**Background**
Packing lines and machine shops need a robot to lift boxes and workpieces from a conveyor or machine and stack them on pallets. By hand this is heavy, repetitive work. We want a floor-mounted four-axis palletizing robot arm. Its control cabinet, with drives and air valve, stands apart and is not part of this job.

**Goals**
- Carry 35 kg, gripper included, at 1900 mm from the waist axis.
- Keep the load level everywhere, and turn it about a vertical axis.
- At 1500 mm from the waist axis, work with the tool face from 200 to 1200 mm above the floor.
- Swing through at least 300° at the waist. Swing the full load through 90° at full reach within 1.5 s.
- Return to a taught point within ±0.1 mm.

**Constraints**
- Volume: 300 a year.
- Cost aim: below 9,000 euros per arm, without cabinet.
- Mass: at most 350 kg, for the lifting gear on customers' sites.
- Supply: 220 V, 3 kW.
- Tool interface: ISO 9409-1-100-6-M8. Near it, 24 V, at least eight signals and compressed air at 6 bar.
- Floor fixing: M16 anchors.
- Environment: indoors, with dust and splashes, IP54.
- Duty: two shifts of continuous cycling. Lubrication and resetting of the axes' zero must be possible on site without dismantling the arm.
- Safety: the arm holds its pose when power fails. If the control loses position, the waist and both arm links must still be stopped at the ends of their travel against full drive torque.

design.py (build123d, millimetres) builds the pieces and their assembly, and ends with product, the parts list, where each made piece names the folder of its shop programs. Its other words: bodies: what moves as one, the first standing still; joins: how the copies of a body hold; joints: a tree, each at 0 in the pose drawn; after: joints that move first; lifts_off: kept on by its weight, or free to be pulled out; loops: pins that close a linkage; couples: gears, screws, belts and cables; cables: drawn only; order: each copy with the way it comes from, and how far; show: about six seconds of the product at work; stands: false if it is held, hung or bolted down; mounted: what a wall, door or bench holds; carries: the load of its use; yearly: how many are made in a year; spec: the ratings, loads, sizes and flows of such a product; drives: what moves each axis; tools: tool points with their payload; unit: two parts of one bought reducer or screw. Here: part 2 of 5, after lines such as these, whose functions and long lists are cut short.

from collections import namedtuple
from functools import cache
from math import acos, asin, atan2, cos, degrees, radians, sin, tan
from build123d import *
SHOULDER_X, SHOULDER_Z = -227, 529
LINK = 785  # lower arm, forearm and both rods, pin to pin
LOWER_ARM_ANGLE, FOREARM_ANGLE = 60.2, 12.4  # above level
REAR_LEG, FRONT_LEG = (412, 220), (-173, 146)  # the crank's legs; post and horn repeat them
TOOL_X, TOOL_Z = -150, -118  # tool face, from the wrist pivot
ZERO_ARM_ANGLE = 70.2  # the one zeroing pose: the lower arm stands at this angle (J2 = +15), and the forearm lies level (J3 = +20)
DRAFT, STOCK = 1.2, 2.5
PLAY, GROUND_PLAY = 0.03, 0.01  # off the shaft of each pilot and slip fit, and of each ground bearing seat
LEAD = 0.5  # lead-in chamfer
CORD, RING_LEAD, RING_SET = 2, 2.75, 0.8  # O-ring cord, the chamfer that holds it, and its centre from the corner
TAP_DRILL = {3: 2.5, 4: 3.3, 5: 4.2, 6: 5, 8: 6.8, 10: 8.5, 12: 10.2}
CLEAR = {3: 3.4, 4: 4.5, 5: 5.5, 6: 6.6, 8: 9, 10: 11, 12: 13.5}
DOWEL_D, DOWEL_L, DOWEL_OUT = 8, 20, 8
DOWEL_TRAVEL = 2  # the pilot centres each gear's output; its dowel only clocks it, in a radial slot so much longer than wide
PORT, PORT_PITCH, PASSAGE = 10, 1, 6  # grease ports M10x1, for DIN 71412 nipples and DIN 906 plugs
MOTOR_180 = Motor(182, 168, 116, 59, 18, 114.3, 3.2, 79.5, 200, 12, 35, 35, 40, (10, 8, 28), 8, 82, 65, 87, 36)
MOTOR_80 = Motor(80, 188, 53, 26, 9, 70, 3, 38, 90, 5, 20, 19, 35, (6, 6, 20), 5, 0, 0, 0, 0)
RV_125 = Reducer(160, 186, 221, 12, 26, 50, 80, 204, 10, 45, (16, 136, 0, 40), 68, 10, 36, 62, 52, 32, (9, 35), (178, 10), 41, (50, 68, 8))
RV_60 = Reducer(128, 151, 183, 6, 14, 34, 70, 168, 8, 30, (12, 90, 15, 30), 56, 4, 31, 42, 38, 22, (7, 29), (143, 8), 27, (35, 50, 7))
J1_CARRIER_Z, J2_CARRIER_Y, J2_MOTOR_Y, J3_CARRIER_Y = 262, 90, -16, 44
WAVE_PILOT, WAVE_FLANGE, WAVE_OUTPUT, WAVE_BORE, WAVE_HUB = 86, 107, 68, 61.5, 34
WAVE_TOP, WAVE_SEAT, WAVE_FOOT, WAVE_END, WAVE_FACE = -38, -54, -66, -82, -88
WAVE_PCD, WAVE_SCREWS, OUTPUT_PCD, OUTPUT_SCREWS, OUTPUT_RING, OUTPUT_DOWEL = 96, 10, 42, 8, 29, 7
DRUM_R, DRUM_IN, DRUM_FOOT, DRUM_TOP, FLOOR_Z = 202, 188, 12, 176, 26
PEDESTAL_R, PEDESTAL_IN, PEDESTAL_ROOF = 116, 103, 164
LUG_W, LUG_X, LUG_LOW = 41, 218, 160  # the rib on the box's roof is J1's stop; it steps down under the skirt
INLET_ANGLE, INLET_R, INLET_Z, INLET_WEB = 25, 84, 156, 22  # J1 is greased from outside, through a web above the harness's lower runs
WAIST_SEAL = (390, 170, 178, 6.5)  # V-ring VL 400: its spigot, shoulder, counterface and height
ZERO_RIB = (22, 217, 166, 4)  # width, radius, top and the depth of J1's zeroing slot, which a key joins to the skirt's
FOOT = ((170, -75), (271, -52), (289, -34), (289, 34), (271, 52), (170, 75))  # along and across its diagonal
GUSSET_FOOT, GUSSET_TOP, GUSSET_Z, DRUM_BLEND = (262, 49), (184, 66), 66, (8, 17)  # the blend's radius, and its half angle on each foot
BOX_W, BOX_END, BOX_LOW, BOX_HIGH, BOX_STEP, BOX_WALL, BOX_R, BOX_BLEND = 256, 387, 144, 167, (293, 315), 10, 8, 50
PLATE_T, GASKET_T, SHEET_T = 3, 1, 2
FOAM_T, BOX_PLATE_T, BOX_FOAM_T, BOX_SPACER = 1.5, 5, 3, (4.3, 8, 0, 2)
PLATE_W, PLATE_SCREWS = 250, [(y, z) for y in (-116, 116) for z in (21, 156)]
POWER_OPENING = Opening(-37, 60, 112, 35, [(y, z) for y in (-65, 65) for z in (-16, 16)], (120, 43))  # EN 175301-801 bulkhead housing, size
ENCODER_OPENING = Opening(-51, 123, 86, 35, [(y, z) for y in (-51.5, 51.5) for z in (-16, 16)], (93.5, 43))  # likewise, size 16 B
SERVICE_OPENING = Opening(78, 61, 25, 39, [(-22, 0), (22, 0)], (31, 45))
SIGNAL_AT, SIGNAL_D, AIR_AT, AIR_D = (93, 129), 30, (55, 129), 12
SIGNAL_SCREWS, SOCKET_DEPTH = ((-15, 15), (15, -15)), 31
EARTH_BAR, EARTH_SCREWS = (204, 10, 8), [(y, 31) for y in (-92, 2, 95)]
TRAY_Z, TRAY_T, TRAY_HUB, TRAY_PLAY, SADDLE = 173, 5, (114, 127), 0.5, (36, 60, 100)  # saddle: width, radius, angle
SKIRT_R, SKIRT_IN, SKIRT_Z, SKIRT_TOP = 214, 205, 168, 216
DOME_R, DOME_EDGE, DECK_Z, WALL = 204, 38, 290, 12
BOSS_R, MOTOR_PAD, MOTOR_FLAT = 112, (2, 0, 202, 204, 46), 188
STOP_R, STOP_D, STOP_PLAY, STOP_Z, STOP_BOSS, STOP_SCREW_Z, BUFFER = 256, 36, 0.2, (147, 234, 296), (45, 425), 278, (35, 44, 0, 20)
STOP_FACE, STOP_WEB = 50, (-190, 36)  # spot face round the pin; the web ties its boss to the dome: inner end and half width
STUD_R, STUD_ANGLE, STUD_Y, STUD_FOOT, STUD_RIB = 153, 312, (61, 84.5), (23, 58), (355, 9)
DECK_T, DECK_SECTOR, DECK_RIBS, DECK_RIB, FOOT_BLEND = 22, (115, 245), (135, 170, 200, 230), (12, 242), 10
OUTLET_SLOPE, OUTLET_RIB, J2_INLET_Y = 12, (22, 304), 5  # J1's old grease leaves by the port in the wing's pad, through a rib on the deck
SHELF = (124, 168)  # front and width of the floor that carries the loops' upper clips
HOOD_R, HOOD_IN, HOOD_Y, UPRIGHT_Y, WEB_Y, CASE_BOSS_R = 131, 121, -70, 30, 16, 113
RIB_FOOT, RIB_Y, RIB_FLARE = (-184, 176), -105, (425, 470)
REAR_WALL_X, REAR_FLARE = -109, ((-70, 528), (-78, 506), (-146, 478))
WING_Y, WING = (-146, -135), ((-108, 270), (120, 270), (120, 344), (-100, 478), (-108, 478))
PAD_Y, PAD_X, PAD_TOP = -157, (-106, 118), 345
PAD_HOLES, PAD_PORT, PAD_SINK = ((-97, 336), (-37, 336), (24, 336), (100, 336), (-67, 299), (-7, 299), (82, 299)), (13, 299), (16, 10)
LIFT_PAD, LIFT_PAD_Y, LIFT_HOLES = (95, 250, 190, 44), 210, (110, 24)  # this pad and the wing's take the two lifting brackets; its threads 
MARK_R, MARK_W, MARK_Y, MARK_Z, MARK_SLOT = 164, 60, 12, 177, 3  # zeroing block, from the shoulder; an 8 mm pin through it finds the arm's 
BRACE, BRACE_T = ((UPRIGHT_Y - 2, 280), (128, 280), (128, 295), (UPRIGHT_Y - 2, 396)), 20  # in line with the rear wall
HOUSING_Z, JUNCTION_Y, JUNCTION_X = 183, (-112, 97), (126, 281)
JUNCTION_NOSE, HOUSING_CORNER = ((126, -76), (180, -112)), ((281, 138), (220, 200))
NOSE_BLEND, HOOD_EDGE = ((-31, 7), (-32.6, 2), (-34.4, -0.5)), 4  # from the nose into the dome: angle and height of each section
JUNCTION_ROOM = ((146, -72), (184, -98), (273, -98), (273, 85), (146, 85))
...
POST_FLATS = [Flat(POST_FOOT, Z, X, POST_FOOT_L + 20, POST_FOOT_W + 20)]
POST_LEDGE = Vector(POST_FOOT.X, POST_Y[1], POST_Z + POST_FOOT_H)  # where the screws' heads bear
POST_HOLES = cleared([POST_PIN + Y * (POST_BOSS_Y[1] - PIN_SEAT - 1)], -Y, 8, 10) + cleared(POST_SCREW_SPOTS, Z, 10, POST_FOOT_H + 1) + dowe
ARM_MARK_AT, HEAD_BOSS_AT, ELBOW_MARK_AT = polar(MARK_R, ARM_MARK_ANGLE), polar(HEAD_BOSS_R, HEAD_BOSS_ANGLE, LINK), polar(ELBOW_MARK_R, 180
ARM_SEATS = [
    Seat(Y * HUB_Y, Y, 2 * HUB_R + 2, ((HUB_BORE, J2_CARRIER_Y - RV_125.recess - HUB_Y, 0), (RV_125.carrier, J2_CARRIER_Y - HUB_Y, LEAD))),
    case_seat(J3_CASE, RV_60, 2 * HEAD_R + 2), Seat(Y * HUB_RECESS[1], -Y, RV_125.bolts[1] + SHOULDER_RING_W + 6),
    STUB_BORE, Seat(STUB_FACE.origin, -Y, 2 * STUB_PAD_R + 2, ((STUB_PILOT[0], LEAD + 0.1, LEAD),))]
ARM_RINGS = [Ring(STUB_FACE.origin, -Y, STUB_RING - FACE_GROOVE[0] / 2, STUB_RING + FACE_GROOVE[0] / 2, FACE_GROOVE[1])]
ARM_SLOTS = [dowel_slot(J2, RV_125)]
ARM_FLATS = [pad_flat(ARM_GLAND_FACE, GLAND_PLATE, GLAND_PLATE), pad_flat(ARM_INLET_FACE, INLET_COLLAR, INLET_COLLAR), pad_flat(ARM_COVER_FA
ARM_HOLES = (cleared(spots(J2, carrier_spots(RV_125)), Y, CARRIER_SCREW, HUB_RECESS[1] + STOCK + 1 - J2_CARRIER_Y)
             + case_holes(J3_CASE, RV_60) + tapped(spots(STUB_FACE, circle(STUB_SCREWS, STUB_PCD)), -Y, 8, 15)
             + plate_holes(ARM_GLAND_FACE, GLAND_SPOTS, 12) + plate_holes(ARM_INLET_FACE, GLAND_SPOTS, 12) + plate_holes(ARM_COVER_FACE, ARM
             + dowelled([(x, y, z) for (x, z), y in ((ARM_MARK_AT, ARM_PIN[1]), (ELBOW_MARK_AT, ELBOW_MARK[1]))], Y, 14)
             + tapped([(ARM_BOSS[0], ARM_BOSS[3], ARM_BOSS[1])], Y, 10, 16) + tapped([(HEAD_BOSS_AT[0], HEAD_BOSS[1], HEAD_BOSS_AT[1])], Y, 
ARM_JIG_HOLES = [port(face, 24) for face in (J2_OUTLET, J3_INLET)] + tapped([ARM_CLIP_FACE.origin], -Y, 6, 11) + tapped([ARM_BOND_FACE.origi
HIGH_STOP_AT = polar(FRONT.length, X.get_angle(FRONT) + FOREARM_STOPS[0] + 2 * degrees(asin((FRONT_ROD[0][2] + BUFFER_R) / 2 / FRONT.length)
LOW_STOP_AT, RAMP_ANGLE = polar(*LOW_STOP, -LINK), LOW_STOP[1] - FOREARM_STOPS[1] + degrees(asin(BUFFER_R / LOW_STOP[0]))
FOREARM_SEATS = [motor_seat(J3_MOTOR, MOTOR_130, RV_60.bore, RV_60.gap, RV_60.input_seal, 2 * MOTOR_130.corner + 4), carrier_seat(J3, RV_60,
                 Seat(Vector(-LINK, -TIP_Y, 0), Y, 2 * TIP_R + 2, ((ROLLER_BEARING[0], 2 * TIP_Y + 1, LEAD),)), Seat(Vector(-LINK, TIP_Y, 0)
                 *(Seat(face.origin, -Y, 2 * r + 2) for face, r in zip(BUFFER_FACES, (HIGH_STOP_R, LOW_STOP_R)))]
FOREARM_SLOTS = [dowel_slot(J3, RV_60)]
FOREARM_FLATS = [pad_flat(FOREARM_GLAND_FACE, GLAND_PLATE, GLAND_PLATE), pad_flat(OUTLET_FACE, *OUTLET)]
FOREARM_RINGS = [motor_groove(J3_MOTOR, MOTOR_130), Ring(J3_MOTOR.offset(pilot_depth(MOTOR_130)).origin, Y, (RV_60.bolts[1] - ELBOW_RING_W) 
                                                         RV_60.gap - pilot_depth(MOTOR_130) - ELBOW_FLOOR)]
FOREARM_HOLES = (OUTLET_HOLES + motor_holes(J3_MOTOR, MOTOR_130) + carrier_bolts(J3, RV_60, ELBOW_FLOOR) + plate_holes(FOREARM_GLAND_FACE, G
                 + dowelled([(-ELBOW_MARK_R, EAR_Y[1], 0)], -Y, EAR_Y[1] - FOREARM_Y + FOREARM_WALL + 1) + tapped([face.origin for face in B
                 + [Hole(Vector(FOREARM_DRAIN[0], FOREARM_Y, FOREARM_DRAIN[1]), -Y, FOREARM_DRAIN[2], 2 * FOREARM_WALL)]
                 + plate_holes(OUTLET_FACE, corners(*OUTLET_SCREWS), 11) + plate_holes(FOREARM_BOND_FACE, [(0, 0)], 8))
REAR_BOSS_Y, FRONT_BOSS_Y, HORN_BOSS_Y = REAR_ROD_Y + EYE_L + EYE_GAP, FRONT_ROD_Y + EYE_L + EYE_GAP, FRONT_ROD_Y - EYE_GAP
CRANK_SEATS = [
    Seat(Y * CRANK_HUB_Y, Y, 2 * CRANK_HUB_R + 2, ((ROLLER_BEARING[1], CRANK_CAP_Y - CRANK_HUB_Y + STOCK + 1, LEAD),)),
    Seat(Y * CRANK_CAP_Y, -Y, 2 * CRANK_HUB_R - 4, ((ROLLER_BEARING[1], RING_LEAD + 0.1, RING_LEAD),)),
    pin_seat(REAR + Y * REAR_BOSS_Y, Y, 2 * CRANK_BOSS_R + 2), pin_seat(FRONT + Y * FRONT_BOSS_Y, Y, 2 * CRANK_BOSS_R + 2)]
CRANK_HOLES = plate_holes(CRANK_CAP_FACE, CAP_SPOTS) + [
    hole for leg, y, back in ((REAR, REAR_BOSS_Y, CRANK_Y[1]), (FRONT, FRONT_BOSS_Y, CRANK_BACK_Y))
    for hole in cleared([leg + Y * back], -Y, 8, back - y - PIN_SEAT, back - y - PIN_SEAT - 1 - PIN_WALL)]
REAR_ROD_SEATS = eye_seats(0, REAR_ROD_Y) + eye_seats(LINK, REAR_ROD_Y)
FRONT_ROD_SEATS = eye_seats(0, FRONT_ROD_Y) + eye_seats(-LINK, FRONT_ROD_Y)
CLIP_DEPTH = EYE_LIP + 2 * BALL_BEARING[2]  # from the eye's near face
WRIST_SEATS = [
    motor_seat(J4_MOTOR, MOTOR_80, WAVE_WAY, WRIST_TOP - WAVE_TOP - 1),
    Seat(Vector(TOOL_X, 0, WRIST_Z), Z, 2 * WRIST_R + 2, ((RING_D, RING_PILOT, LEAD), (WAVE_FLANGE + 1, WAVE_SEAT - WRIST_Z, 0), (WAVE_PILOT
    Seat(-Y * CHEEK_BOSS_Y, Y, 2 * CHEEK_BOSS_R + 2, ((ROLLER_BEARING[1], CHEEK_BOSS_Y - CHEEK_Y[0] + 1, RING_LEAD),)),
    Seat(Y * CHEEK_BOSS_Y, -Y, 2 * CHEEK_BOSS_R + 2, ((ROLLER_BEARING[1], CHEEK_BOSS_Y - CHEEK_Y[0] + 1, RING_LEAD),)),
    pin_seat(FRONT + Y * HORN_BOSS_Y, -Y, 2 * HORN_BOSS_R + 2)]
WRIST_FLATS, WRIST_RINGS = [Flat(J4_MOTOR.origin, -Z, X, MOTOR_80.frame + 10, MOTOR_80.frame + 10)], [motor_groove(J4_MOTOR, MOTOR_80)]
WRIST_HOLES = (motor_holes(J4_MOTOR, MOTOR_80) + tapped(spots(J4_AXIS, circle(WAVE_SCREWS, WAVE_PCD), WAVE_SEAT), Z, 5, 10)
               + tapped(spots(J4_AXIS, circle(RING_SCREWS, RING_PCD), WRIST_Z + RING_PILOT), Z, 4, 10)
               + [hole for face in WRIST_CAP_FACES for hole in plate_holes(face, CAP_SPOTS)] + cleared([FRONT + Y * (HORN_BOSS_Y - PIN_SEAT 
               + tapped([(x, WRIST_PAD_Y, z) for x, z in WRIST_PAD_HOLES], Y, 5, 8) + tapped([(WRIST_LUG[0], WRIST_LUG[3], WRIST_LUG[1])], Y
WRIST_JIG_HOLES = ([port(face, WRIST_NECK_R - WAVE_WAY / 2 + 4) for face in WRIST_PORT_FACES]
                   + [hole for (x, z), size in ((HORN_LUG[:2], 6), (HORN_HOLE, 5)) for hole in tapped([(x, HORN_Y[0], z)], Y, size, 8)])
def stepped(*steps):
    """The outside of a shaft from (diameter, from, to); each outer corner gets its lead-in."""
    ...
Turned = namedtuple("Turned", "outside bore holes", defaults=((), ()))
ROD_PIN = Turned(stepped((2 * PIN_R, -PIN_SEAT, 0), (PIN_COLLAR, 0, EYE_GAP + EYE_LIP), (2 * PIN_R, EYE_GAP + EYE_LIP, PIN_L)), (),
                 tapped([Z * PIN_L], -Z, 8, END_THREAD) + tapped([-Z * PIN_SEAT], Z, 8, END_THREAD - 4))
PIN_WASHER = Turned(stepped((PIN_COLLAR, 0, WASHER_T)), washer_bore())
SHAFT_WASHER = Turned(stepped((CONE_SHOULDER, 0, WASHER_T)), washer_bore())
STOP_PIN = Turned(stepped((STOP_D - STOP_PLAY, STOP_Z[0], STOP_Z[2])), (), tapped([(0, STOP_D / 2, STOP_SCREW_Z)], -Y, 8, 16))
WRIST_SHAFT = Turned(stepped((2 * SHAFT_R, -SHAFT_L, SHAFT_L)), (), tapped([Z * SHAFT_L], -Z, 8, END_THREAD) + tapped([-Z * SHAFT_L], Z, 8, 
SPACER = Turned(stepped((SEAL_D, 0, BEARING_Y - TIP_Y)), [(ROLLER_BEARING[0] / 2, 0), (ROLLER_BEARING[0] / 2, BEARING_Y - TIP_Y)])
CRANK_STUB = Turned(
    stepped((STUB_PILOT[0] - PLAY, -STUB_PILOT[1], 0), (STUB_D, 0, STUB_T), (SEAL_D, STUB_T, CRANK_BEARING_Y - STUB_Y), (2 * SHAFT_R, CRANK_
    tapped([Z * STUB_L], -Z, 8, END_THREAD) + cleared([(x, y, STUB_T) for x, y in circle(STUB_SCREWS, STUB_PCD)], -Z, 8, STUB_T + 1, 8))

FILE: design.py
PIVOT_CAP = Turned(stepped((ROLLER_BEARING[1] - PLAY, -CAP_SPIGOT, 0), (CAP_D, 0, CAP_T), (CAP_BOSS[0], CAP_T, CAP_BOSS[1])), [(CUP_SHOULDER / 2, -CAP_SPIGOT), (CUP_SHOULDER / 2, 0)],
                   cleared([(x, y, CAP_T) for x, y in CAP_SPOTS], -Z, 4, CAP_T + 1)
                   + [Hole(Z * CAP_BOSS[1], -Z, PORT - PORT_PITCH, CAP_BOSS[1] + 1, (PORT, CAP_BOSS[1] - 1), pitch=PORT_PITCH)])
RING_TOP, RING_SEAT = WRIST_Z + RING_PILOT - GASKET_T, RING_END + RING_SEAL[2]
SEAL_RING = Turned(stepped((RING_D - RING_PLAY, RING_END, RING_TOP)),
                   [(RING_SEAL[1] / 2 + LEAD, RING_END), (RING_SEAL[1] / 2, RING_END + LEAD), (RING_SEAL[1] / 2, RING_SEAT), (RING_SEAL[1] / 2 - 4, RING_SEAT),
                    (RING_SEAL[1] / 2 - 4, RING_SEAT + 4), (RING_BORE / 2, RING_SEAT + 4), (RING_BORE / 2, RING_TOP)],
                   cleared([(x, y, RING_END) for x, y in circle(RING_SCREWS, RING_PCD)], Z, 4, RING_TOP - RING_END + 1, 5))
HUB_TOP, TOOL_FLOOR = WAVE_FACE + FLANGE_RECESS, TOOL_Z + TOOL_PILOT[1]
TOOL_FLANGE = Turned(
    stepped((FLANGE_FACE_D, TOOL_Z, FLANGE_Z[1]), (FLANGE_D, *FLANGE_Z[::-1]), (RING_SEAL[0], FLANGE_Z[0], HUB_TOP)),
    [(TOOL_PILOT[0] / 2 + LEAD, TOOL_Z), (TOOL_PILOT[0] / 2, TOOL_Z + LEAD), (TOOL_PILOT[0] / 2, TOOL_FLOOR), (0, TOOL_FLOOR),
     (0, WAVE_FACE), (WAVE_OUTPUT / 2, WAVE_FACE), (WAVE_OUTPUT / 2, HUB_TOP - LEAD), (WAVE_OUTPUT / 2 + LEAD, HUB_TOP)],
    tapped([(x, y, TOOL_Z) for x, y in circle(6, TOOL_PCD, 30)], Z, 8, 14) + dowelled([(TOOL_PCD / 2, 0, TOOL_Z)], Z, 10)
    + cleared([(x, y, TOOL_FLOOR) for x, y in circle(OUTPUT_SCREWS, OUTPUT_PCD)], Z, 8, WAVE_FACE - TOOL_FLOOR + 1, 9))
J4_SLOT = Slot(*(Vector(0, FLANGE_MARK[0], z) for z in FLANGE_MARK[1:]), -Y)
FLANGE_SLOT = Slot(*(Vector(OUTPUT_DOWEL + s * DOWEL_TRAVEL / 2, 0, WAVE_FACE + 1) for s in (-1, 1)), Z, DOWEL_D + PLAY, WAVE_FACE - TOOL_FLOOR + 1, LEAD)


# ---------------------------------------------------------------- sketches and shared features
def side(y):
    """The plane for sketches in x and z."""
    return Plane.XZ.offset(-y)


def outline(points, radius=0):
    with BuildSketch() as sketch:
        with BuildLine():
            Polyline(*points, close=True)
        make_face()
        if radius:
            fillet(sketch.vertices(), radius)
    face = sketch.face()
    return face if face.normal_at().Z > 0 else -face


def oblong(x, y, length, width, radius=0):
    return outline([(x + dx, y + dy) for dx, dy in corners(length, width)], radius)


def disc(x, y, radius):
    with BuildSketch() as sketch:
        with Locations((x, y)):
            Circle(radius)
    return sketch.face()


def belt(wheels, inset=0):
    """The outline that runs anticlockwise round wheels (x, y, radius); a negative radius is a hollow curve."""
    wheels = [(Vector(x, y), r - inset) for x, y, r in wheels]
    pairs = list(zip(wheels, wheels[1:] + wheels[:1]))
    normals = [degrees(atan2((b - a).Y, (b - a).X) - acos((ra - rb) / (b - a).length)) for (a, ra), (b, rb) in pairs]
    with BuildSketch() as sketch:
        with BuildLine():
            for ((a, ra), (b, rb)), before, after in zip(pairs, normals[-1:] + normals, normals):
                sweep = (after - before) % 360 - (360 if ra < 0 else 0)
                ThreePointArc(*(a + X.rotate(Axis.Z, before + sweep * k / 2) * ra for k in range(3)))
                Line(a + X.rotate(Axis.Z, after) * ra, b + X.rotate(Axis.Z, after) * rb)
        make_face()
    face = sketch.face()
    return face if face.normal_at().Z > 0 else -face


def bar(start, end, width):
    start, end = Vector(start), Vector(end)
    across = (end - start).normalized().cross(Z) * width / 2
    return outline([start + across, end + across, end - across, start - across])


def section(points):
    """A half section (radius, z) to revolve about z."""
    return Plane.XZ * outline(points)


def drafted(face, height, edge=0):
    """A body that rises from its parting with draft; its top edge is rounded."""
    with BuildPart() as part:
        extrude(face, abs(height), taper=DRAFT)
        if edge:
            fillet(part.faces().sort_by(Axis.Z)[-1].edges(), edge)
    return part.part if height > 0 else part.part.mirror(Plane.XY)


def slab(face, front, parting, back, edges=(0, 0)):
    """A body between two values of y, with draft both ways from its parting."""
    with BuildPart() as part:
        add([side(parting) * drafted(face, parting - y, edge) for y, edge in zip((front, back), edges) if y != parting])
    return part.part


def prism(face, front, back):
    return Solid.extrude(side(front) * face, Y * (back - front))


def lathe(points, plane=Plane.XY):
    return plane * Solid.revolve(section(points), 360, Axis.Z)


def foot_blend(plane, radius, blend, angle=360, inner=0):
    """The blend round the foot of a boss; the plane lies on the face that the boss stands on."""
    with BuildSketch() as sketch:
        add(outline([(inner, -1), (radius + blend, -1), (radius + blend, blend - 1), (inner, blend - 1)]))
        add(disc(radius + blend, blend - 0.1, blend), mode=Mode.SUBTRACT)
    return plane * Solid.revolve(Plane.XZ * sketch.face(), angle, Axis.Z)


def pad(plane, length, width, radius=5):
    """A raised pad with its stock; the plane lies on its finished face."""
    return plane.offset(-PAD_H - 2) * drafted(oblong(0, 0, length + 2, width + 2, radius), PAD_H + 2 + STOCK)


def collar(plane, length, width):
    """A high pad with sloping sides round an opening; the plane lies on its finished face."""
    slope, foot = 50, COLLAR_H + 1
    grown = 1 + foot * tan(radians(slope))
    with BuildPart() as part:
        extrude(plane.offset(-foot) * oblong(0, 0, length + 2 * grown, width + 2 * grown, grown + 10), COLLAR_H + 1, taper=slope)
        add(pad(plane, length - 2, width - 2, 9))
    return part.part


def rough(seat, through=False):
    """What a core leaves free of a seat."""
    points, top = [(0, -2 * STOCK)], -2 * STOCK
    for k, (d, depth, _) in enumerate(seat.steps):
        floor = depth + 2 * STOCK if through and k == len(seat.steps) - 1 else depth - STOCK
        if floor > 0:
            points, top = points + [(d / 2 - STOCK, top), (d / 2 - STOCK, floor)], floor
    return lathe(points + [(0, top)], Plane(seat.at, z_dir=seat.way))


def seat_cut(seat):
    rim = seat.face / 2 or seat.steps[0][0] / 2 + 2 * RING_LEAD
    points, top = [(0, -2 * STOCK - 1), (rim, -2 * STOCK - 1), (rim, 0)], 0
    for d, depth, lead in seat.steps:
        points, top = points + ([(d / 2 + lead, top), (d / 2, top + lead)] if lead else [(d / 2, top)]) + [(d / 2, depth)], depth
    return lathe(points + [(0, top)], Plane(seat.at, z_dir=seat.way))


def flat_cut(flat):
    return Solid.extrude(facing(flat.at, flat.way, flat.along) * oblong(0, 0, flat.length, flat.width, flat.radius), -flat.way * (2 * STOCK + 1))


def hole_cut(hole):
    points, top = [(0, -LEAD)], -LEAD
    for d, depth in dict.fromkeys(filter(None, (hole.sink, hole.thread, (hole.d, hole.depth)))):
        points, top = points + [(d / 2, top), (d / 2, depth)], depth
    return lathe(points + [(0, top)], Plane(hole.at, z_dir=hole.way))


def ring_cut(ring):
    return lathe([(ring.inner, -LEAD), (ring.outer, -LEAD), (ring.outer, ring.depth), (ring.inner, ring.depth)], Plane(ring.at, z_dir=ring.way))


def slot_cut(slot):
    floor, length = facing((slot.start + slot.end) / 2, -slot.way, slot.end - slot.start), (slot.end - slot.start).length
    with BuildPart() as part:
        with BuildSketch(floor):
            SlotCenterToCenter(length, slot.width)
        extrude(amount=slot.depth)
        if slot.lead:
            with BuildSketch(Plane(floor.offset(slot.depth + slot.lead).origin, floor.x_dir, slot.way)):
                SlotCenterToCenter(length, slot.width + 4 * slot.lead)
            extrude(amount=3 * slot.lead, taper=45)
    return part.part


def machine(seats=(), flats=(), holes=(), rings=(), slots=()):
    """Cuts faces, seats, grooves and holes out of the piece that is being built."""
    for cuts in (map(flat_cut, flats), map(seat_cut, seats), *([ring_cut(ring)] for ring in rings), map(slot_cut, slots), map(hole_cut, holes)):
        if cuts := list(cuts):
            add(cuts, mode=Mode.SUBTRACT)


# ---------------------------------------------------------------- base
def box_profile(start, inset=0, end=BOX_END + 3 * STOCK):
    low, high = BOX_LOW - inset, BOX_HIGH - inset
    return [(start, DRUM_FOOT + inset), (end, DRUM_FOOT + inset), (end, high), (BOX_STEP[1] + inset / 2, high), (BOX_STEP[0] + inset / 2, low), (start, low)]


@cache
def base_outside():
    with BuildSketch() as plan:
        Circle(DRUM_R - 2)
        Rectangle(BOX_END + 5, BOX_W, align=(Align.MIN, Align.CENTER))
        fillet([v for v in plan.vertices() if 0 < v.X < DRUM_R], BOX_BLEND)
    with BuildPart() as box:
        add(Pos(Z * DRUM_FOOT) * drafted(plan.face(), BOX_HIGH))
        add(prism(outline(box_profile(DRUM_R / 2)), -BOX_W, BOX_W), mode=Mode.INTERSECT)
        fillet([e for e in box.edges() if e.bounding_box().min.Z > BOX_LOW - 1 and e.bounding_box().size.X > 1], BOX_R)
    with BuildPart() as foot:
        add([Pos(Z * DRUM_FOOT) * drafted(outline(FOOT), height, edge) for height, edge in ((FLOOR_Z - DRUM_FOOT, 1.5), (-DRUM_FOOT - STOCK, 0))])
        add(foot_blend(Plane.XY.offset(FLOOR_Z).rotated((0, 0, -DRUM_BLEND[1])), DRUM_R - 0.8, DRUM_BLEND[0], 2 * DRUM_BLEND[1], DRUM_IN))
    with BuildPart() as gusset:
        toe, top = Vector(GUSSET_FOOT), Vector(GUSSET_TOP)
        loft([Pos(Z * (FLOOR_Z - 2)) * bar(toe, top + (top - toe) * 0.1, 8), Pos(Z * GUSSET_Z) * bar(top, top + (top - toe) * 0.05, 6)], ruled=True)
        mirror(about=Plane.XZ)
    gussets = [rib.rotate(Axis.Z, angle) for angle in range(45, 360, 90) for rib in gusset.solids()]
    with BuildPart() as part:
        add(Pos(Z * DRUM_FOOT) * drafted(disc(0, 0, DRUM_R), DRUM_TOP + STOCK - DRUM_FOOT))
        add(Pos(Z * DRUM_TOP) * drafted(disc(0, 0, PEDESTAL_R), PEDESTAL_Z + STOCK - DRUM_TOP))
        add(Pos(Z * DRUM_FOOT) * drafted(oblong(0, ZERO_RIB[1] - 15, ZERO_RIB[0], 30, 6), ZERO_RIB[2] - DRUM_FOOT))
        add(box.part)
        for start, top in ((DRUM_IN, LUG_LOW), (LUG_X, BOX_HIGH)):
            add(Pos(Z * (BOX_LOW - 2)) * drafted(bar((start, 0), (BOX_STEP[1] + 10, 0), LUG_W), top - BOX_LOW + 2))
        with PolarLocations(0, 4, 45):
            add(foot.part)
        add([rib for rib in gussets if rib.center().X < DRUM_R * 0.8])  # none beside the box
    return part.part


@cache
def base_rooms():
    """The cable room with the connector box, the hollow under the pedestal, and the reducer's pocket."""
    with BuildPart() as box:
        add(prism(outline(box_profile(150, BOX_WALL)), BOX_WALL + 2 - BOX_W / 2, BOX_W / 2 - BOX_WALL - 2))
        fillet([e for e in box.edges() if e.bounding_box().size.X > 1], 12)
    web = Rot(0, 0, INLET_ANGLE) * Pos(Z * (INLET_Z - INLET_WEB / 2)) * oblong((INLET_R + DRUM_R - INLET_WEB / 2) / 2, 0, DRUM_R - INLET_R + INLET_WEB / 2, INLET_WEB, 10)
    with BuildPart() as ring:
        revolve(Plane.XZ * outline([(PEDESTAL_R, FLOOR_Z), (DRUM_IN, FLOOR_Z), (DRUM_IN, DRUM_TOP + 12), (PEDESTAL_R, DRUM_TOP + 12)], 6), Axis.Z)
        extrude(web, INLET_WEB, mode=Mode.SUBTRACT)
        revolve(section([(0, TRAY_Z - 22), (PEDESTAL_R - 1, TRAY_Z - 22), (TRAY_HUB[1], TRAY_Z - 4), (TRAY_HUB[1], TRAY_Z + STOCK), (0, TRAY_Z + STOCK)]), Axis.Z, mode=Mode.SUBTRACT)
        add(box.part)
    with BuildPart() as hollow:
        Cylinder(PEDESTAL_IN, PEDESTAL_ROOF, align=LOW)
        chamfer(hollow.edges().sort_by(Axis.Z)[-1], 14)
        extrude(web, INLET_WEB, mode=Mode.SUBTRACT)
    return [ring.part, hollow.part, rough(BASE_SEATS[0])]


@cache
def make_base():
    with BuildPart() as part:
        add(base_outside())
        add(base_rooms(), mode=Mode.SUBTRACT)
        machine(BASE_SEATS, BASE_FLATS, BASE_HOLES, BASE_RINGS, BASE_SLOTS)
    return part.part


# ---------------------------------------------------------------- turntable
UPRIGHT = ((SHOULDER_X, SHOULDER_Z, HOOD_R), (RIB_FOOT[0] + 4, RIB_FOOT[1] + 2, 4), (SHOULDER_X + HOOD_R - 4, RIB_FOOT[1] + 2, 4))
BAY = ((SHOULDER_X, SHOULDER_Z, HOOD_R - WALL), (RIB_FOOT[0] + WALL + 3, RIB_FOOT[1] + 4, 1), (SHOULDER_X + HOOD_R - WALL - 1, RIB_FOOT[1] + 4, 1))  # between rib and rear wall


def stop_boss():
    (radius, top), low = STOP_BOSS, STOP_Z[1] - STOCK
    with BuildPart() as part:
        add(lathe([(0, low - 1), (radius, low - 1), (radius, top - 65), (UPRIGHT_Y - 2, top - 25), (UPRIGHT_Y - 2, top - 1), (0, top - 1)], facing((-STOP_R, 0, 0), Z)))
        extrude(Pos(Z * (STOP_Z[1] + 2)) * bar((-STOP_R, 0), (STOP_WEB[0], 0), 2 * STOP_WEB[1]), DECK_Z - STOP_Z[1] - 3)
        add(slab(oblong(-STOP_R, (low + top) / 2, 4 * radius, top - low), -radius - 1, 0, radius + 1), mode=Mode.INTERSECT)
    return part.part


def stop_stud():
    (x, _, z), (radius, top), (rib_z, rib_r), foot = STUD_END.origin, STUD_FOOT, STUD_RIB, UPRIGHT_Y - 2
    with BuildPart() as part:
        add(slab(belt([(x, z, radius), (sum(BRACE_X) / 2, rib_z, rib_r)]), foot, foot, top))
        add(slab(disc(x, z, STOP_D / 2 + STOCK + 1), top - 1, top - 1, STUD_Y[1] + STOCK))
    return part.part

def upright():
    """The shoulder's hood on its web, with a front rib and a rear wall that flare toward the deck."""
    with BuildPart() as part:
        add(slab(belt(UPRIGHT), WING_Y[0], 0, UPRIGHT_Y))
        add(slab(disc(SHOULDER_X, SHOULDER_Z, CASE_BOSS_R), UPRIGHT_Y - 2, UPRIGHT_Y - 2, J2_CARRIER_Y - RV_125.back + STOCK))
        add(stop_boss())
        with Locations(SHOULDER):
            add(slab(outline([(MARK_X[0], HOOD_IN - 10), (MARK_X[1], HOOD_IN - 10), (MARK_X[1], MARK_Z + STOCK), (MARK_X[0], MARK_Z + STOCK)]), -MARK_Y, 0, MARK_Y, (1, 1)))
            for x in (MARK_X[0], MARK_X[1] - 8):
                add(Solid.extrude(Plane.YZ.offset(x) * outline([(-MARK_Y - 36, HOOD_IN - 4), (0, HOOD_IN - 4), (0, MARK_Z - 12)]), X * 8))
        with BuildSketch(Plane.YZ.offset(REAR_WALL_X)):
            Polygon((-160, 150), (RIB_Y, 150), (RIB_Y, RIB_FLARE[0]), (HOOD_Y, RIB_FLARE[1]), (HOOD_Y, 700), (-160, 700), align=None)
        extrude(amount=-300, mode=Mode.SUBTRACT)
        with BuildSketch(Plane.YZ.offset(REAR_WALL_X)) as flare:
            Polygon((-160, REAR_FLARE[2][1]), *REAR_FLARE[::-1], (HOOD_Y, 700), (-160, 700), align=None)
            fillet(flare.vertices().sort_by_distance((*REAR_FLARE[1], 0))[0], 30)
        extrude(amount=30, mode=Mode.SUBTRACT)
        with BuildSketch(side(WEB_Y)):
            add(belt(BAY))
            add(disc(SHOULDER_X, SHOULDER_Z, HOOD_R + 1), mode=Mode.SUBTRACT)
        extrude(amount=200, mode=Mode.SUBTRACT)
        add([prism(face, -160, J2_MOTOR_Y - STOCK) for face in (belt(BAY), disc(SHOULDER_X, SHOULDER_Z, HOOD_IN))], mode=Mode.SUBTRACT)
        with BuildSketch(Plane.XY.offset(SHOULDER_Z)) as corner:
            x, y = SHOULDER_X + HOOD_R + HOOD_Y * tan(radians(DRAFT)) - HOOD_EDGE + 0.3, HOOD_Y + HOOD_EDGE - 0.2
            add(oblong(x + HOOD_EDGE, y - HOOD_EDGE, 2 * HOOD_EDGE, 2 * HOOD_EDGE))
            add(disc(x, y, HOOD_EDGE), mode=Mode.SUBTRACT)
        revolve(corner.sketch, Axis(SHOULDER, -Y), 195, mode=Mode.SUBTRACT)
    return part.part


def cove(start, end, out, up, radius):
    """The blend along a straight inside corner; out and up lie in its two faces."""
    start, end, plane = Vector(start), Vector(end), Plane(Vector(start), out, out.cross(up))
    with BuildSketch(plane) as sketch:
        add(oblong(radius / 2 - 1, radius / 2 - 1, radius + 1, radius + 1))
        add(disc(radius - 0.1, radius - 0.1, radius), mode=Mode.SUBTRACT)
    return Solid.extrude(sketch.sketch.faces().sort_by(SortBy.AREA)[-1], end - start)


def deck_stiffening():
    (first, last), (width, low) = DECK_SECTOR, DECK_RIB
    with BuildPart() as part:
        with Locations(Rot(0, 0, first)):
            add(Solid.revolve(section([(BOSS_R - 2, DECK_Z - DECK_T), (DOME_R, DECK_Z - DECK_T), (DOME_R, DECK_Z), (BOSS_R - 2, DECK_Z)]), last - first, Axis.Z))
        with BuildSketch(Plane.XZ) as rib:
            Polygon((BOSS_R - 2, low + 9), (DOME_R, low - 9), (DOME_R, DECK_Z - 1), (BOSS_R - 2, DECK_Z - 1), align=None)
        web = extrude(rib.sketch, width / 2, both=True, mode=Mode.PRIVATE)
        add([web.rotate(Axis.Z, angle) for angle in DECK_RIBS])
    return part.part


def nose_blend():
    with BuildPart() as part:
        for angle, grown in NOSE_BLEND:
            with BuildSketch(Plane.XZ.rotated((0, 0, angle))) as profile:
                add(outline([(DOME_R - 52, SKIRT_TOP - 6), (DOME_R + grown, SKIRT_TOP - 6), (DOME_R + grown, DECK_Z + grown), (DOME_R - 52, DECK_Z + grown)]))
                fillet(profile.vertices().sort_by(Axis((0, 0, 0), (1, 1, 0)))[-1], DOME_EDGE + grown)
        loft(ruled=True)
    return part.part


@cache
def turntable_casting():
    ceiling, near, far = DECK_Z - WALL, *JUNCTION_Y
    with BuildPart() as dome:
        revolve(section([(0, SKIRT_Z), (SKIRT_R, SKIRT_Z), (SKIRT_R, SKIRT_TOP), (DOME_R, SKIRT_TOP), (DOME_R, DECK_Z), (0, DECK_Z)]), Axis.Z)
        fillet(dome.edges().filter_by(GeomType.CIRCLE).group_by(Axis.Z)[-1], DOME_EDGE)
        fillet(dome.edges().filter_by(GeomType.CIRCLE).filter_by_position(Axis.Z, SKIRT_TOP - 0.1, SKIRT_TOP + 0.1), 4)
    with BuildPart() as room:
        boss_z, lip_r, lip_z = J1_CARRIER_Z - RV_125.recess - STOCK, SKIRT_IN - STOCK, WAIST_SEAL[2] - STOCK
        revolve(section([(0, 150), (lip_r, 150), (lip_r, lip_z), (DOME_R - WALL, lip_z), (DOME_R - WALL, ceiling), (BOSS_R, ceiling), (BOSS_R, boss_z), (0, boss_z)]), Axis.Z)
        fillet(room.edges().filter_by(GeomType.CIRCLE).group_by(Axis.Z)[-1].sort_by(SortBy.RADIUS)[-1], DOME_EDGE - WALL)
        add(deck_stiffening(), mode=Mode.SUBTRACT)
        extrude(Pos(Z * HOUSING_Z) * oblong((SHELF[0] + DOME_R) / 2, 0, DOME_R - SHELF[0], SHELF[1], 10), HOUSING_FLOOR - HOUSING_Z, mode=Mode.SUBTRACT)
        extrude(Pos(Z * HOUSING_FLOOR) * outline(JUNCTION_ROOM, 6), 120)
        extrude(Pos(Z * HOUSING_FLOOR) * outline([(JUNCTION_ROOM[0][0] + 10, 70), (269, 70), (269, 133), (215, 188), (60, 188), (60, 150)], 6), ceiling - HOUSING_FLOOR - 1)
        extrude(Pos(Z * (ceiling - 10)) * oblong(*TRANSIT), 44)
        add(prism(outline(SIDE_OPENING, 8), SIDE_BOX_Y[0] + WALL, 215))
        add(prism(oblong(POST_FOOT.X, 393, POST_FOOT_L - 8, 20, 4), SIDE_BOX_Y[0], POST_FOOT_Y[1]), mode=Mode.SUBTRACT)
        add(lathe([(0, -20), (GLAND_WINDOW / 2, -20), (GLAND_WINDOW / 2, 2 * STOCK), (0, 2 * STOCK)], SIDE_GLAND_FACE))
    with BuildPart() as rim:
        extrude(Pos(Z * HOUSING_Z) * outline([*JUNCTION_NOSE, (JUNCTION_X[1], near), (JUNCTION_X[1], far), (JUNCTION_X[0], far)]), MOTOR_PAD_Z + STOCK - HOUSING_Z)
        chamfer(rim.edges().filter_by(Axis.X).group_by(Axis.Z)[-1].sort_by(Axis.Y)[0], STOCK + 2)
    with BuildPart() as side_box:
        add(prism(outline(SIDE_BOX), SIDE_BOX_Y[0], SIDE_BOX_Y[1] + STOCK))
        fillet([e for e in side_box.edges().filter_by(Axis.Y) if e.center().Z > 400], 6)
    with BuildPart() as wing:
        add(prism(outline(WING), *WING_Y))
        add(prism(outline([(PAD_X[0], 270), (PAD_X[1], 270), (PAD_X[1], PAD_TOP), (PAD_X[0], PAD_TOP)], 3), PAD_Y - STOCK, WING_Y[0] + 1))
    with BuildPart() as part:
        add([dome.part, upright(), stop_stud(), wing.part, rim.part, nose_blend(), side_box.part])
        extrude(Pos(Z * HOUSING_Z) * outline([(SIDE_BOX[0][0], 90), (JUNCTION_X[1], 90), *HOUSING_CORNER, (SIDE_BOX[0][0], SIDE_BOX_Y[1])], 3), DECK_Z - HOUSING_Z)
        extrude(Pos(Z * (DECK_Z - 1)) * oblong(*MOTOR_PAD), MOTOR_PAD_Z + STOCK - DECK_Z + 1, taper=30)
        extrude(Pos(Z * (POST_Z - 4)) * oblong(POST_FOOT.X, POST_FOOT.Y, POST_FOOT_L + 2, POST_FOOT_W + 2, 4), 4 + STOCK)
        extrude(Plane.YZ.offset(BRACE_X[0]) * outline(BRACE), BRACE_T)
        extrude(Pos(Z * (DECK_Z - 1)) * outline([(BRACE_X[0] + 1, WING_Y[1] - 1), (BRACE_X[1] + 30, WING_Y[1] - 1), (BRACE_X[1] + 30, BRACE[1][0]), (BRACE_X[0] + 1, BRACE[1][0])]), MOTOR_PAD_Z - DECK_Z + 0.5)
        add([cove((BRACE_X[0], UPRIGHT_Y - 2, DECK_Z), (BRACE_X[0], BRACE[1][0] - 20, DECK_Z), -X, Z, FOOT_BLEND),
             cove((BRACE_X[0] + 1, UPRIGHT_Y, DECK_Z), (FOOT_BLEND - DOME_R + DOME_EDGE, UPRIGHT_Y, DECK_Z), Y, Z, FOOT_BLEND),
             cove((REAR_WALL_X, WEB_Y + 1, DECK_Z), (REAR_WALL_X, -120, DECK_Z), -X, Z, FOOT_BLEND)])
        add(pad(SIDE_GLAND_FACE, GLAND_PLATE, GLAND_PLATE))
        extrude(Pos(Z * (DECK_Z - 1)) * bar((PAD_PORT[0], WING_Y[1] - 1), (PAD_PORT[0], -MOTOR_180.ring), OUTLET_RIB[0]), OUTLET_RIB[1] - DECK_Z + 1)
        add(prism(oblong(*LIFT_PAD, 5), SIDE_BOX_Y[1] - 2, LIFT_PAD_Y + STOCK))
        add(room.part, mode=Mode.SUBTRACT)
        add([rough(seat, through=len(seat.steps) > 1) for seat in TURNTABLE_SEATS if seat.steps and seat is not STOP_SEAT], mode=Mode.SUBTRACT)
    return part.part


@cache
def make_turntable():
    with BuildPart() as part:
        add(turntable_casting())
        machine(TURNTABLE_SEATS, TURNTABLE_FLATS, TURNTABLE_HOLES, TURNTABLE_RINGS, TURNTABLE_SLOTS)
    return part.part


@cache
def post_casting():
    foot = [(POST_FOOT_X[0], POST_Z - STOCK), (POST_FOOT_X[1], POST_Z - STOCK), (POST_FOOT_X[1], POST_LEDGE.Z + STOCK), (POST_FOOT_X[0], POST_LEDGE.Z + STOCK)]
    with BuildPart() as part:
        add(slab(outline(POST, 8), POST_Y[0], POST_PARTING, POST_Y[1], (3, 3)))
        for window in POST_WINDOWS:
            add([slab(outline(window, 6), POST_Y[0] - 1, POST_Y[0] - 1, POST_PARTING), slab(outline(window, 6), POST_PARTING, POST_Y[1] + 1, POST_Y[1] + 1)], mode=Mode.SUBTRACT)
        add(slab(outline(foot, 2), POST_FOOT_Y[0], POST_PARTING, POST_FOOT_Y[1]))
        add(slab(disc(POST_PIN.X, POST_PIN.Z, POST_BOSS_R), POST_BOSS_Y[0] - STOCK, POST_PARTING, POST_BOSS_Y[1] + STOCK))
    return part.part


@cache
def make_post():
    with BuildPart() as part:
        add(post_casting())
        machine(POST_SEATS, POST_FLATS, POST_HOLES)
        with Locations(POST_LEDGE):
            Box(POST_FOOT_L + 20, POST_FOOT_W, 2 * STOCK, align=(Align.CENTER, Align.MIN, Align.MIN), mode=Mode.SUBTRACT)
    return part.part


# ---------------------------------------------------------------- lower arm
def stop_lug(travel, hand):
    """Its flank is radial, and meets the buffer at the end of that travel; its back slopes down to the hub."""
    (root, tip), (root_w, tip_w) = STOP_LUG_R, STOP_LUG_W
    flank = STUD_ANGLE - LOWER_ARM_ANGLE - travel + hand * (degrees(asin(BUFFER[1] / 2 / STUD_R)) + OVERRUN)
    face = outline([(root, -hand * STOP_LUG_HAUNCH), (root + STOP_LUG_HAUNCH, 0), (tip, 0), (tip - 2, hand * tip_w), polar(root, hand * degrees(root_w / root))][::hand], 3)
    return slab(face, STOP_LUG_Y, ARM_PARTING, ARM_PARTING).rotate(Axis.Y, -flank)


@cache
def lower_arm_outside():
    near, far = ARM_Y
    with BuildPart() as blend:
        add(lathe([(0, HUB_BLEND[0]), (HUB_R - 4, HUB_BLEND[0]), (HUB_BLEND[1] + 5, near + 2), (HUB_BLEND[1] + 5, ARM_PARTING - 4), (0, ARM_PARTING - 4)], facing((0, 0, 0), Y)))
        add(slab(belt(ARM, 4), HUB_BLEND[0] - 2, ARM_PARTING, ARM_PARTING, (ARM_EDGE[0], 0)), mode=Mode.INTERSECT)
    with BuildPart() as rib:
        loft([side(near + 1) * bar((ARM_RIB_R[0] - 2, 0), (ARM_RIB_R[1], 0), 12), side(ARM_RIB_Y) * bar((ARM_RIB_R[0] - 1, 0), (ARM_RIB_R[0] + 6, 0), 9)], ruled=True)
    with BuildPart() as part:
        add(slab(belt(ARM), near, ARM_PARTING, far, ARM_EDGE))
        add(slab(disc(0, 0, HUB_R), HUB_Y - STOCK, ARM_PARTING, DISC_Y, (0, 3)))
        add(slab(disc(LINK, 0, HEAD_R), HEAD_Y - STOCK, ARM_PARTING, DISC_Y, (0, 3)))
        add([blend.part, *(stop_lug(travel, hand) for travel, hand in zip(ARM_TRAVEL, (1, -1)))])
        add([rib.part.rotate(Axis.Y, -ARM_RIB_ANGLE), slab(bar(polar(ARM_RIB_R[0], ARM_MARK_ANGLE), ARM_MARK_AT, ARM_MARK_RIB), ARM_MARK[1] + 1, near + 4, near + 4, (2, 0))])
        add([foot_blend(facing((x, y, z), -Y), r - 0.7, blend) for x, z, r, y, blend in ((*ARM_BOSS[:3], near - 1, BOSS_BLEND), (*ARM_MARK_AT, ARM_MARK[0], near - 1, BOSS_BLEND), (*HEAD_BOSS_AT, HEAD_BOSS[0], near, BOSS_BLEND / 2))])
        add(slab(disc(*ARM_MARK_AT, ARM_MARK[0] + BOSS_BLEND), near - 0.5, near + ARM_EDGE[0], near + ARM_EDGE[0]))  # carries the blend over the arm's rounded edge
        add([slab(disc(x, z, r), y, near + 4, near + 4, (2, 0)) for x, z, r, y in (ARM_BOSS, (*ARM_MARK_AT, *ARM_MARK), (*ARM_MARK_AT, *ARM_PIN), (*HEAD_BOSS_AT, *HEAD_BOSS))])
        add([slab(belt([(*ELBOW_MARK_AT, ELBOW_MARK[0]), (*polar(HEAD_R - 12, 180 - ZERO_ARM_ANGLE, LINK), 2 * ELBOW_MARK[0])]), HEAD_Y + 1, ARM_PARTING, ARM_PARTING + 6),
             slab(disc(*ELBOW_MARK_AT, ELBOW_MARK[0] - 1), ELBOW_MARK[1], near, near)])
        add([pad(ARM_GLAND_FACE, GLAND_PLATE, GLAND_PLATE), collar(ARM_INLET_FACE, INLET_COLLAR, INLET_COLLAR), collar(ARM_COVER_FACE, *ARM_COVER)])
        add([slab(disc(0, 0, HUB_RECESS[0]), HUB_RECESS[1] + STOCK, far + 1, far + 1, (8, 0)), slab(disc(LINK, 0, HEAD_RECESS), DISC_Y, far + 1, far + 1, (5, 0))], mode=Mode.SUBTRACT)
        add(slab(disc(LINK, 0, STUB_PAD_R), DISC_Y - 1, DISC_Y - 1, STUB_Y + STOCK))
    return part.part


def window(plane, face, wall=17):
    """An opening from a pad into the hollow behind it."""
    return Solid.extrude(plane.offset(2 * STOCK) * face, -plane.z_dir * (wall + 2 * STOCK))


def cover_window(grown=0):
    with BuildSketch() as sketch:
        SlotOverall(ARM_WINDOW[2] + 2 * grown, ARM_WINDOW[3] + 2 * grown)
    return sketch.face()


@cache
def lower_arm_rooms():
    floor, wall = ARM_Y[0] + ARM_WALL, ARM_WALL + COLLAR_H + 2
    with BuildPart() as hollow:
        add(slab(belt(ARM, ARM_WALL), floor, ARM_PARTING, ARM_Y[1] - ARM_WALL, [r - ARM_WALL + 2 for r in ARM_EDGE]))
        add([prism(disc(0, 0, HUB_R - 6), *ARM_Y), prism(disc(LINK, 0, HEAD_R), *ARM_Y)], mode=Mode.SUBTRACT)
        add([slab(disc(*ARM_GLAND, GLAND_COLLAR[0]), floor - 1, floor - 1, floor + GLAND_COLLAR[1], (0, 4)), slab(oblong(*ARM_FLOOR[:4], 8), floor - 1, floor - 1, ARM_FLOOR[4])], mode=Mode.SUBTRACT)
        add([window(face, disc(0, 0, GLAND_WINDOW / 2), wall) for face in (ARM_GLAND_FACE, ARM_INLET_FACE)] + [window(ARM_COVER_FACE, cover_window(), wall)])
    return [hollow.part, rough(ARM_SEATS[0]), rough(ARM_SEATS[1])]


@cache
def make_lower_arm():
    with BuildPart() as part:
        add(lower_arm_outside())
        add(lower_arm_rooms(), mode=Mode.SUBTRACT)
        machine(ARM_SEATS, ARM_FLATS, ARM_HOLES + ARM_JIG_HOLES, ARM_RINGS, ARM_SLOTS)
    return part.part


# ---------------------------------------------------------------- forearm
def rim_step(shift=0):
    """What lies in front of the motor pocket's rim."""
    plan = [(RIM_X[0], shift - FOREARM_Y - 2), (RIM_X[0], -70), (120, -70), (120, RIM_Y + shift), (RIM_X[1], RIM_Y + shift)]
    return Solid.extrude(Pos(Z * -120) * outline(plan), Z * 240)


def high_stop_boss():
    """A rib ties it to the forearm's top and bottom walls."""
    (x, z), (width, low, high), foot = HIGH_STOP_AT, HIGH_STOP_RIB, FOREARM_Y - 3
    with BuildPart() as part:
        extrude(Plane.YZ.offset(x - width) * outline([(foot, low), (foot + 6, low), (HIGH_STOP_Y - 26, z - 14), (HIGH_STOP_Y - 12, z + 14), (foot + 6, high), (foot, high)]), 2 * width)
        add(slab(oblong(x, (low + high) / 2, width, high - low, 4), foot, foot, HIGH_STOP_Y), mode=Mode.INTERSECT)
        add(slab(disc(x, z, HIGH_STOP_R + 1), foot, foot, HIGH_STOP_Y + STOCK))
    return part.part


@cache
def forearm_outside():
    with BuildSketch() as ear:
        Circle(EAR[0])
        add(bar((ROOT_R - 10, 0), (EAR[0] + 1, 0), EAR[1]), mode=Mode.INTERSECT)
    with BuildPart() as part:
        add(slab(belt(FOREARM), -FOREARM_Y, 0, FOREARM_Y, FOREARM_EDGE))
        add(rim_step(), mode=Mode.SUBTRACT)
        add(slab(disc(0, 0, ROOT_R), 20, 20, ROOT_Y + STOCK))
        add(slab(disc(-LINK, 0, TIP_R), -TIP_Y - STOCK, 0, TIP_Y + STOCK))
        add([slab(ear.face(), EAR_Y[0], EAR_Y[0], EAR_Y[1]), slab(disc(-ELBOW_MARK_R, 0, ELBOW_MARK[0]), EAR_Y[0], EAR_Y[0], EAR_Y[1])])
        add([high_stop_boss(), slab(disc(*LOW_STOP_AT, LOW_STOP_R), 0, 0, TIP_Y + STOCK)])
        add(slab(oblong(0, J3_OUTLET[1] + 9, OUTLET_BOSS, 20, 3), 0, 0, ROOT_Y + STOCK))
        for start, end, low, high, near in FOREARM_PADS:
            add(slab(outline([(start, low - 4), (end, low - 4), (end, high), (start + 30, high - 2)], 2), near, 0, 30))
        add([pad(FOREARM_GLAND_FACE, GLAND_PLATE - 2, GLAND_PLATE), pad(OUTLET_FACE, *OUTLET)])
        start, end, low, high, depth = PANEL
        extrude(side(-FOREARM_Y - 0.5) * outline([(start, low), (end, low), (end, high + 16), (start, high)], 10), -depth - 0.5, taper=70, mode=Mode.SUBTRACT)
    return part.part


@cache
def forearm_rooms():
    inner = FOREARM_Y - FOREARM_WALL
    with BuildPart() as hollow:
        add(slab(belt(FOREARM, FOREARM_WALL + 0.5), -inner, 0, inner, [r - FOREARM_WALL for r in FOREARM_EDGE]))
        add(prism(oblong((HOLLOW_END + MOTOR_WALL_X) / 2, 0, MOTOR_WALL_X - HOLLOW_END, 240), -60, 60), mode=Mode.INTERSECT)
        add([rim_step(FOREARM_WALL), prism(oblong(sum(BULKHEAD_X) / 2, 0, BULKHEAD_X[1] - BULKHEAD_X[0], 240), -60, 60)], mode=Mode.SUBTRACT)
        add(prism(disc(*LOW_STOP_AT, LOW_STOP_R), 8, FOREARM_Y), mode=Mode.SUBTRACT)
        low, high, front = BULKHEAD_WINDOW
        add(prism(oblong(sum(BULKHEAD_X) / 2, (low + high) / 2, 30, high - low), front, inner))
        add([slab(belt(POCKET), -FOREARM_Y - 20, RIM_Y, RIM_Y), prism(belt(POCKET), RIM_Y, J3_CARRIER_Y - RV_60.gap - STOCK)])
        add(prism(disc(*SIGHT_HOLE[:2], SIGHT_HOLE[2] / 2), inner - 4, FOREARM_Y + 2 * STOCK))
        add([window(FOREARM_GLAND_FACE, disc(0, 0, GLAND_WINDOW / 2)), window(OUTLET_FACE, oblong(0, 0, *OUTLET_WINDOW, 8))])
        add([rough(FOREARM_SEATS[0], through=True), rough(FOREARM_SEATS[1])])
    return [hollow.part, rough(FOREARM_SEATS[2], through=True)]


@cache
def make_forearm():
    with BuildPart() as part:
        add(forearm_outside())
        add(forearm_rooms(), mode=Mode.SUBTRACT)
        machine(FOREARM_SEATS, FOREARM_FLATS, FOREARM_HOLES, FOREARM_RINGS, FOREARM_SLOTS)
    return part.part


# ---------------------------------------------------------------- linkage
def crank_clearing():
    """What lies in front of the rims and behind the back."""
    (near, far), (flare_r, flare_y), (start, end), top = CRANK_Y, CRANK_FLARE, CRANK_BACK_X, CRANK_BACK_Y + 1
    with BuildPart() as front:
        add(prism(disc(0, 0, LINK), flare_y - 1, near))
        add([lathe([(0, flare_y), (CRANK_HUB_R - 3, flare_y), (flare_r, near), (0, near)], facing((0, 0, 0), Y)), foot_blend(facing(FRONT + Y * near, -Y), CRANK_BOSS_R - 1, CRANK_BLEND)], mode=Mode.SUBTRACT)
    with BuildPart() as back:
        extrude(Pos(Z * -60) * outline([(start, top), (end, far), (LINK, far), (LINK, top)]), 400)
        add(lathe([(0, far + 3), (CRANK_HUB_R + 2, far + 3), (flare_r - 20, top), (0, top)], facing((0, 0, 0), Y)))
    return [front.part, back.part]

@cache
def crank_outside():
    far, flare_y = CRANK_Y[1], CRANK_FLARE[1]
    with BuildSketch() as fields:
        add(belt(CRANK, CRANK_RIM))
        add([*(bar(*ends, CRANK_RIM) for ends in CRANK_RIBS), disc(0, 0, CRANK_HUB_R + 1), *(disc(*leg, CRANK_BOSS_R + 4) for leg in (REAR_LEG, FRONT_LEG))], mode=Mode.SUBTRACT)
        offset(amount=-CRANK_CORNER)
        offset(amount=CRANK_CORNER)
    with BuildPart() as part:
        add(slab(belt(CRANK), flare_y - 0.5, far, CRANK_BACK_Y))
        add(crank_clearing(), mode=Mode.SUBTRACT)
        add([slab(field, flare_y - 2, flare_y - 2, CRANK_WEB_Y, (0, 3)) for field in fields.faces()], mode=Mode.SUBTRACT)
        add([slab(disc(0, 0, CRANK_HUB_R), CRANK_HUB_Y - STOCK, far, far), slab(disc(0, 0, CRANK_HUB_R - 3), far, far, CRANK_CAP_Y + STOCK)])
        add([slab(disc(*leg, CRANK_BOSS_R + 1), y - STOCK, far - 2, far - 2) for leg, y in ((REAR_LEG, REAR_BOSS_Y), (FRONT_LEG, FRONT_BOSS_Y))])
    return part.part


def crank_rooms(beyond=2 * STOCK):
    return [slab(disc(0, 0, ROLLER_BEARING[1] / 2 - STOCK), CRANK_HUB_Y - beyond, CRANK_Y[1], CRANK_CAP_Y + beyond)]


@cache
def make_bell_crank():
    with BuildPart() as part:
        add(crank_outside())
        add(crank_rooms(), mode=Mode.SUBTRACT)
        machine(CRANK_SEATS, (), CRANK_HOLES)
        add(prism(disc(0, 0, HUB_CLIP[0] / 2), HUB_CLIP_Y, HUB_CLIP_Y + HUB_CLIP[2]), mode=Mode.SUBTRACT)
    return part.part


def rod_casting(wheels, seats):
    near = seats[1].at.Y
    middle = near + EYE_L / 2
    with BuildPart() as part:
        add(slab(belt(wheels), middle - ROD_T / 2, middle, middle + ROD_T / 2, (2.5, 2.5)))
        add([slab(disc(seat.at.X, 0, EYE_R), near - STOCK, middle, near + EYE_L + STOCK) for seat in seats[::2]])
    return part.part


def rod(wheels, seats):
    groove_y = seats[1].at.Y + CLIP_DEPTH
    with BuildPart() as part:
        add(rod_casting(wheels, seats))
        machine(seats)
        add([prism(disc(seat.at.X, 0, CIRCLIP[0] / 2), groove_y, groove_y + CIRCLIP[2]) for seat in seats[::2]], mode=Mode.SUBTRACT)
    return part.part


def make_rear_rod():
    return rod(REAR_ROD, REAR_ROD_SEATS)


def make_front_rod():
    return rod(FRONT_ROD, FRONT_ROD_SEATS)


# ---------------------------------------------------------------- wrist
@cache
def wrist_casting():
    inner, outer = CHEEK_Y
    with BuildPart() as part:
        add(lathe([(0, WRIST_Z - STOCK), (WRIST_R, WRIST_Z - STOCK), (WRIST_R, WRIST_STEP - 2), (WRIST_NECK_R, WRIST_STEP + 2), (WRIST_NECK_R, WRIST_TOP - 4),
                   (MOTOR_80.corner + 2, WRIST_TOP - 1), (0, WRIST_TOP - 1)], J4_AXIS))
        extrude(Pos(Z * (WRIST_TOP - 3)) * oblong(TOOL_X, 0, MOTOR_80.frame + 4, MOTOR_80.frame + 4, 8), 3 + STOCK)
        for s in (-1, 1):
            ends = lambda y: sorted((s * inner, s * y))
            add(slab(belt(CHEEK), ends(outer)[0], s * inner, ends(outer)[1], (3, 3)))
            add(slab(disc(0, 0, CHEEK_BOSS_R), ends(CHEEK_BOSS_Y + STOCK)[0], s * inner, ends(CHEEK_BOSS_Y + STOCK)[1]))
        add(slab(outline([*(polar(r, RAMP_ANGLE) for r in RAMP_R), *RAMP_FOOT], 5), inner, inner, outer - 1))
        add(slab(belt(HORN), HORN_Y[0], HORN_Y[0], HORN_Y[1], (0, 4)))
        add(slab(belt(HORN_FIELD), HORN_Y[0] - 1, HORN_Y[0] - 1, HORN_Y[0] + HORN_FIELD_DEPTH, (0, 3)), mode=Mode.SUBTRACT)
        add(slab(disc(*HORN_LUG), HORN_Y[0], HORN_Y[0] + HORN_FIELD_DEPTH + 1, HORN_Y[0] + HORN_FIELD_DEPTH + 1))
        add(slab(disc(*FRONT_LEG, HORN_BOSS_R), HORN_Y[0], HORN_Y[0], HORN_BOSS_Y + STOCK))
        add(prism(outline([(HORN[1][0] - 5, WRIST_STEP + 4), (HORN[2][0] + 4, WRIST_STEP + 4), (HORN[2][0] - 2, HORN_FOOT_Z), (HORN[1][0] - 5, HORN_FOOT_Z)], 4), inner + 6, HORN_Y[0] + 2))
        add(prism(oblong(sum(WRIST_PAD_X) / 2, sum(WRIST_PAD_Z) / 2, WRIST_PAD_X[1] - WRIST_PAD_X[0], WRIST_PAD_Z[1] - WRIST_PAD_Z[0], 2), WRIST_PAD_Y, -MOTOR_80.corner - 5))
        add(slab(disc(*WRIST_LUG[:2], WRIST_LUG[2]), WRIST_LUG[3], -inner, -inner))
        add([rough(seat, through=True) for seat in WRIST_SEATS[2:4]] + [rough(WRIST_SEATS[0], through=True), rough(WRIST_SEATS[1])], mode=Mode.SUBTRACT)
    return part.part


@cache
def make_wrist():
    with BuildPart() as part:
        add(wrist_casting())
        machine(WRIST_SEATS, WRIST_FLATS, WRIST_HOLES + WRIST_JIG_HOLES, WRIST_RINGS)
    return part.part


# ---------------------------------------------------------------- turned pieces
def turned(piece):
    (_, low), (_, high) = piece.outside[0], piece.outside[-1]
    with BuildPart() as part:
        revolve(section([(0, low), *piece.outside, (0, high)]), Axis.Z)
        bore = list(piece.bore)
        cuts = [k for k, (r, _) in enumerate(bore) if r == 0] or [len(bore)]
        for run in filter(None, (bore[:cuts[0]], bore[cuts[-1] + 1:])):
            revolve(section([(0, run[0][1]), *run, (0, run[-1][1])]), Axis.Z, mode=Mode.SUBTRACT)
        machine(holes=piece.holes)
    return part.part


def make_rod_pin():
    return turned(ROD_PIN)


def make_pin_washer():
    return turned(PIN_WASHER)


def make_shaft_washer():
    return turned(SHAFT_WASHER)


def make_stop_pin():
    return turned(STOP_PIN)


def make_wrist_shaft():
    return turned(WRIST_SHAFT)


def make_spacer():
    return turned(SPACER)


def make_crank_stub():
    return turned(CRANK_STUB)


def make_pivot_cap():
    return turned(PIVOT_CAP)


def make_seal_ring():
    with BuildPart() as part:
        add(turned(SEAL_RING))
        machine(slots=[J4_SLOT])
    return part.part


def make_tool_flange():
    with BuildPart() as part:
        add(turned(TOOL_FLANGE))
        machine(slots=[FLANGE_SLOT, J4_SLOT])
    return part.part


# ---------------------------------------------------------------- sheet pieces
def plate(face, thickness, holes=(), openings=()):
    """A flat piece with round holes (x, y, diameter) and other openings."""
    with BuildPart() as part:
        with BuildSketch():
            add(face)
            add([disc(x, y, d / 2) for x, y, d in holes] + list(openings), mode=Mode.SUBTRACT)
        extrude(amount=thickness)
    return part.part


def screw_holes(points, size=4):
    return [(x, y, CLEAR[size]) for x, y in points]


def shifted(points, x, y):
    return [(x + dx, y + dy) for dx, dy in points]


OPENINGS = (POWER_OPENING, ENCODER_OPENING, SERVICE_OPENING)
HOUSING_SCREWS, SIGNAL_SPOTS = [at for o in OPENINGS for at in shifted(o.screws, o.y, o.z)], shifted(SIGNAL_SCREWS, *SIGNAL_AT)
CONNECTOR_HOLES = ([Hole(Vector(x, y, BOX_PLATE_T), -Z, TAP_DRILL[4], BOX_PLATE_T + 4, (4, BOX_PLATE_T + 2)) for x, y in HOUSING_SCREWS]
                   + cleared([(x, y, BOX_PLATE_T) for x, y in PLATE_SCREWS + SIGNAL_SPOTS + EARTH_SCREWS], -Z, 4, BOX_PLATE_T + 2))
BOARD_SPOTS = shifted(corners(*BOARD_HOLES), *BOARD_AT)
TOOL_SOCKET_SPOTS = shifted(corners(TOOL_SOCKET_SCREWS, TOOL_SOCKET_SCREWS), TOOL_SOCKET_X, 0)


def box_outline(inset=0, radius=6):
    return oblong(0, (DRUM_FOOT + BOX_HIGH) / 2, PLATE_W - 2 * inset, BOX_HIGH - DRUM_FOOT - 2 * inset, radius)
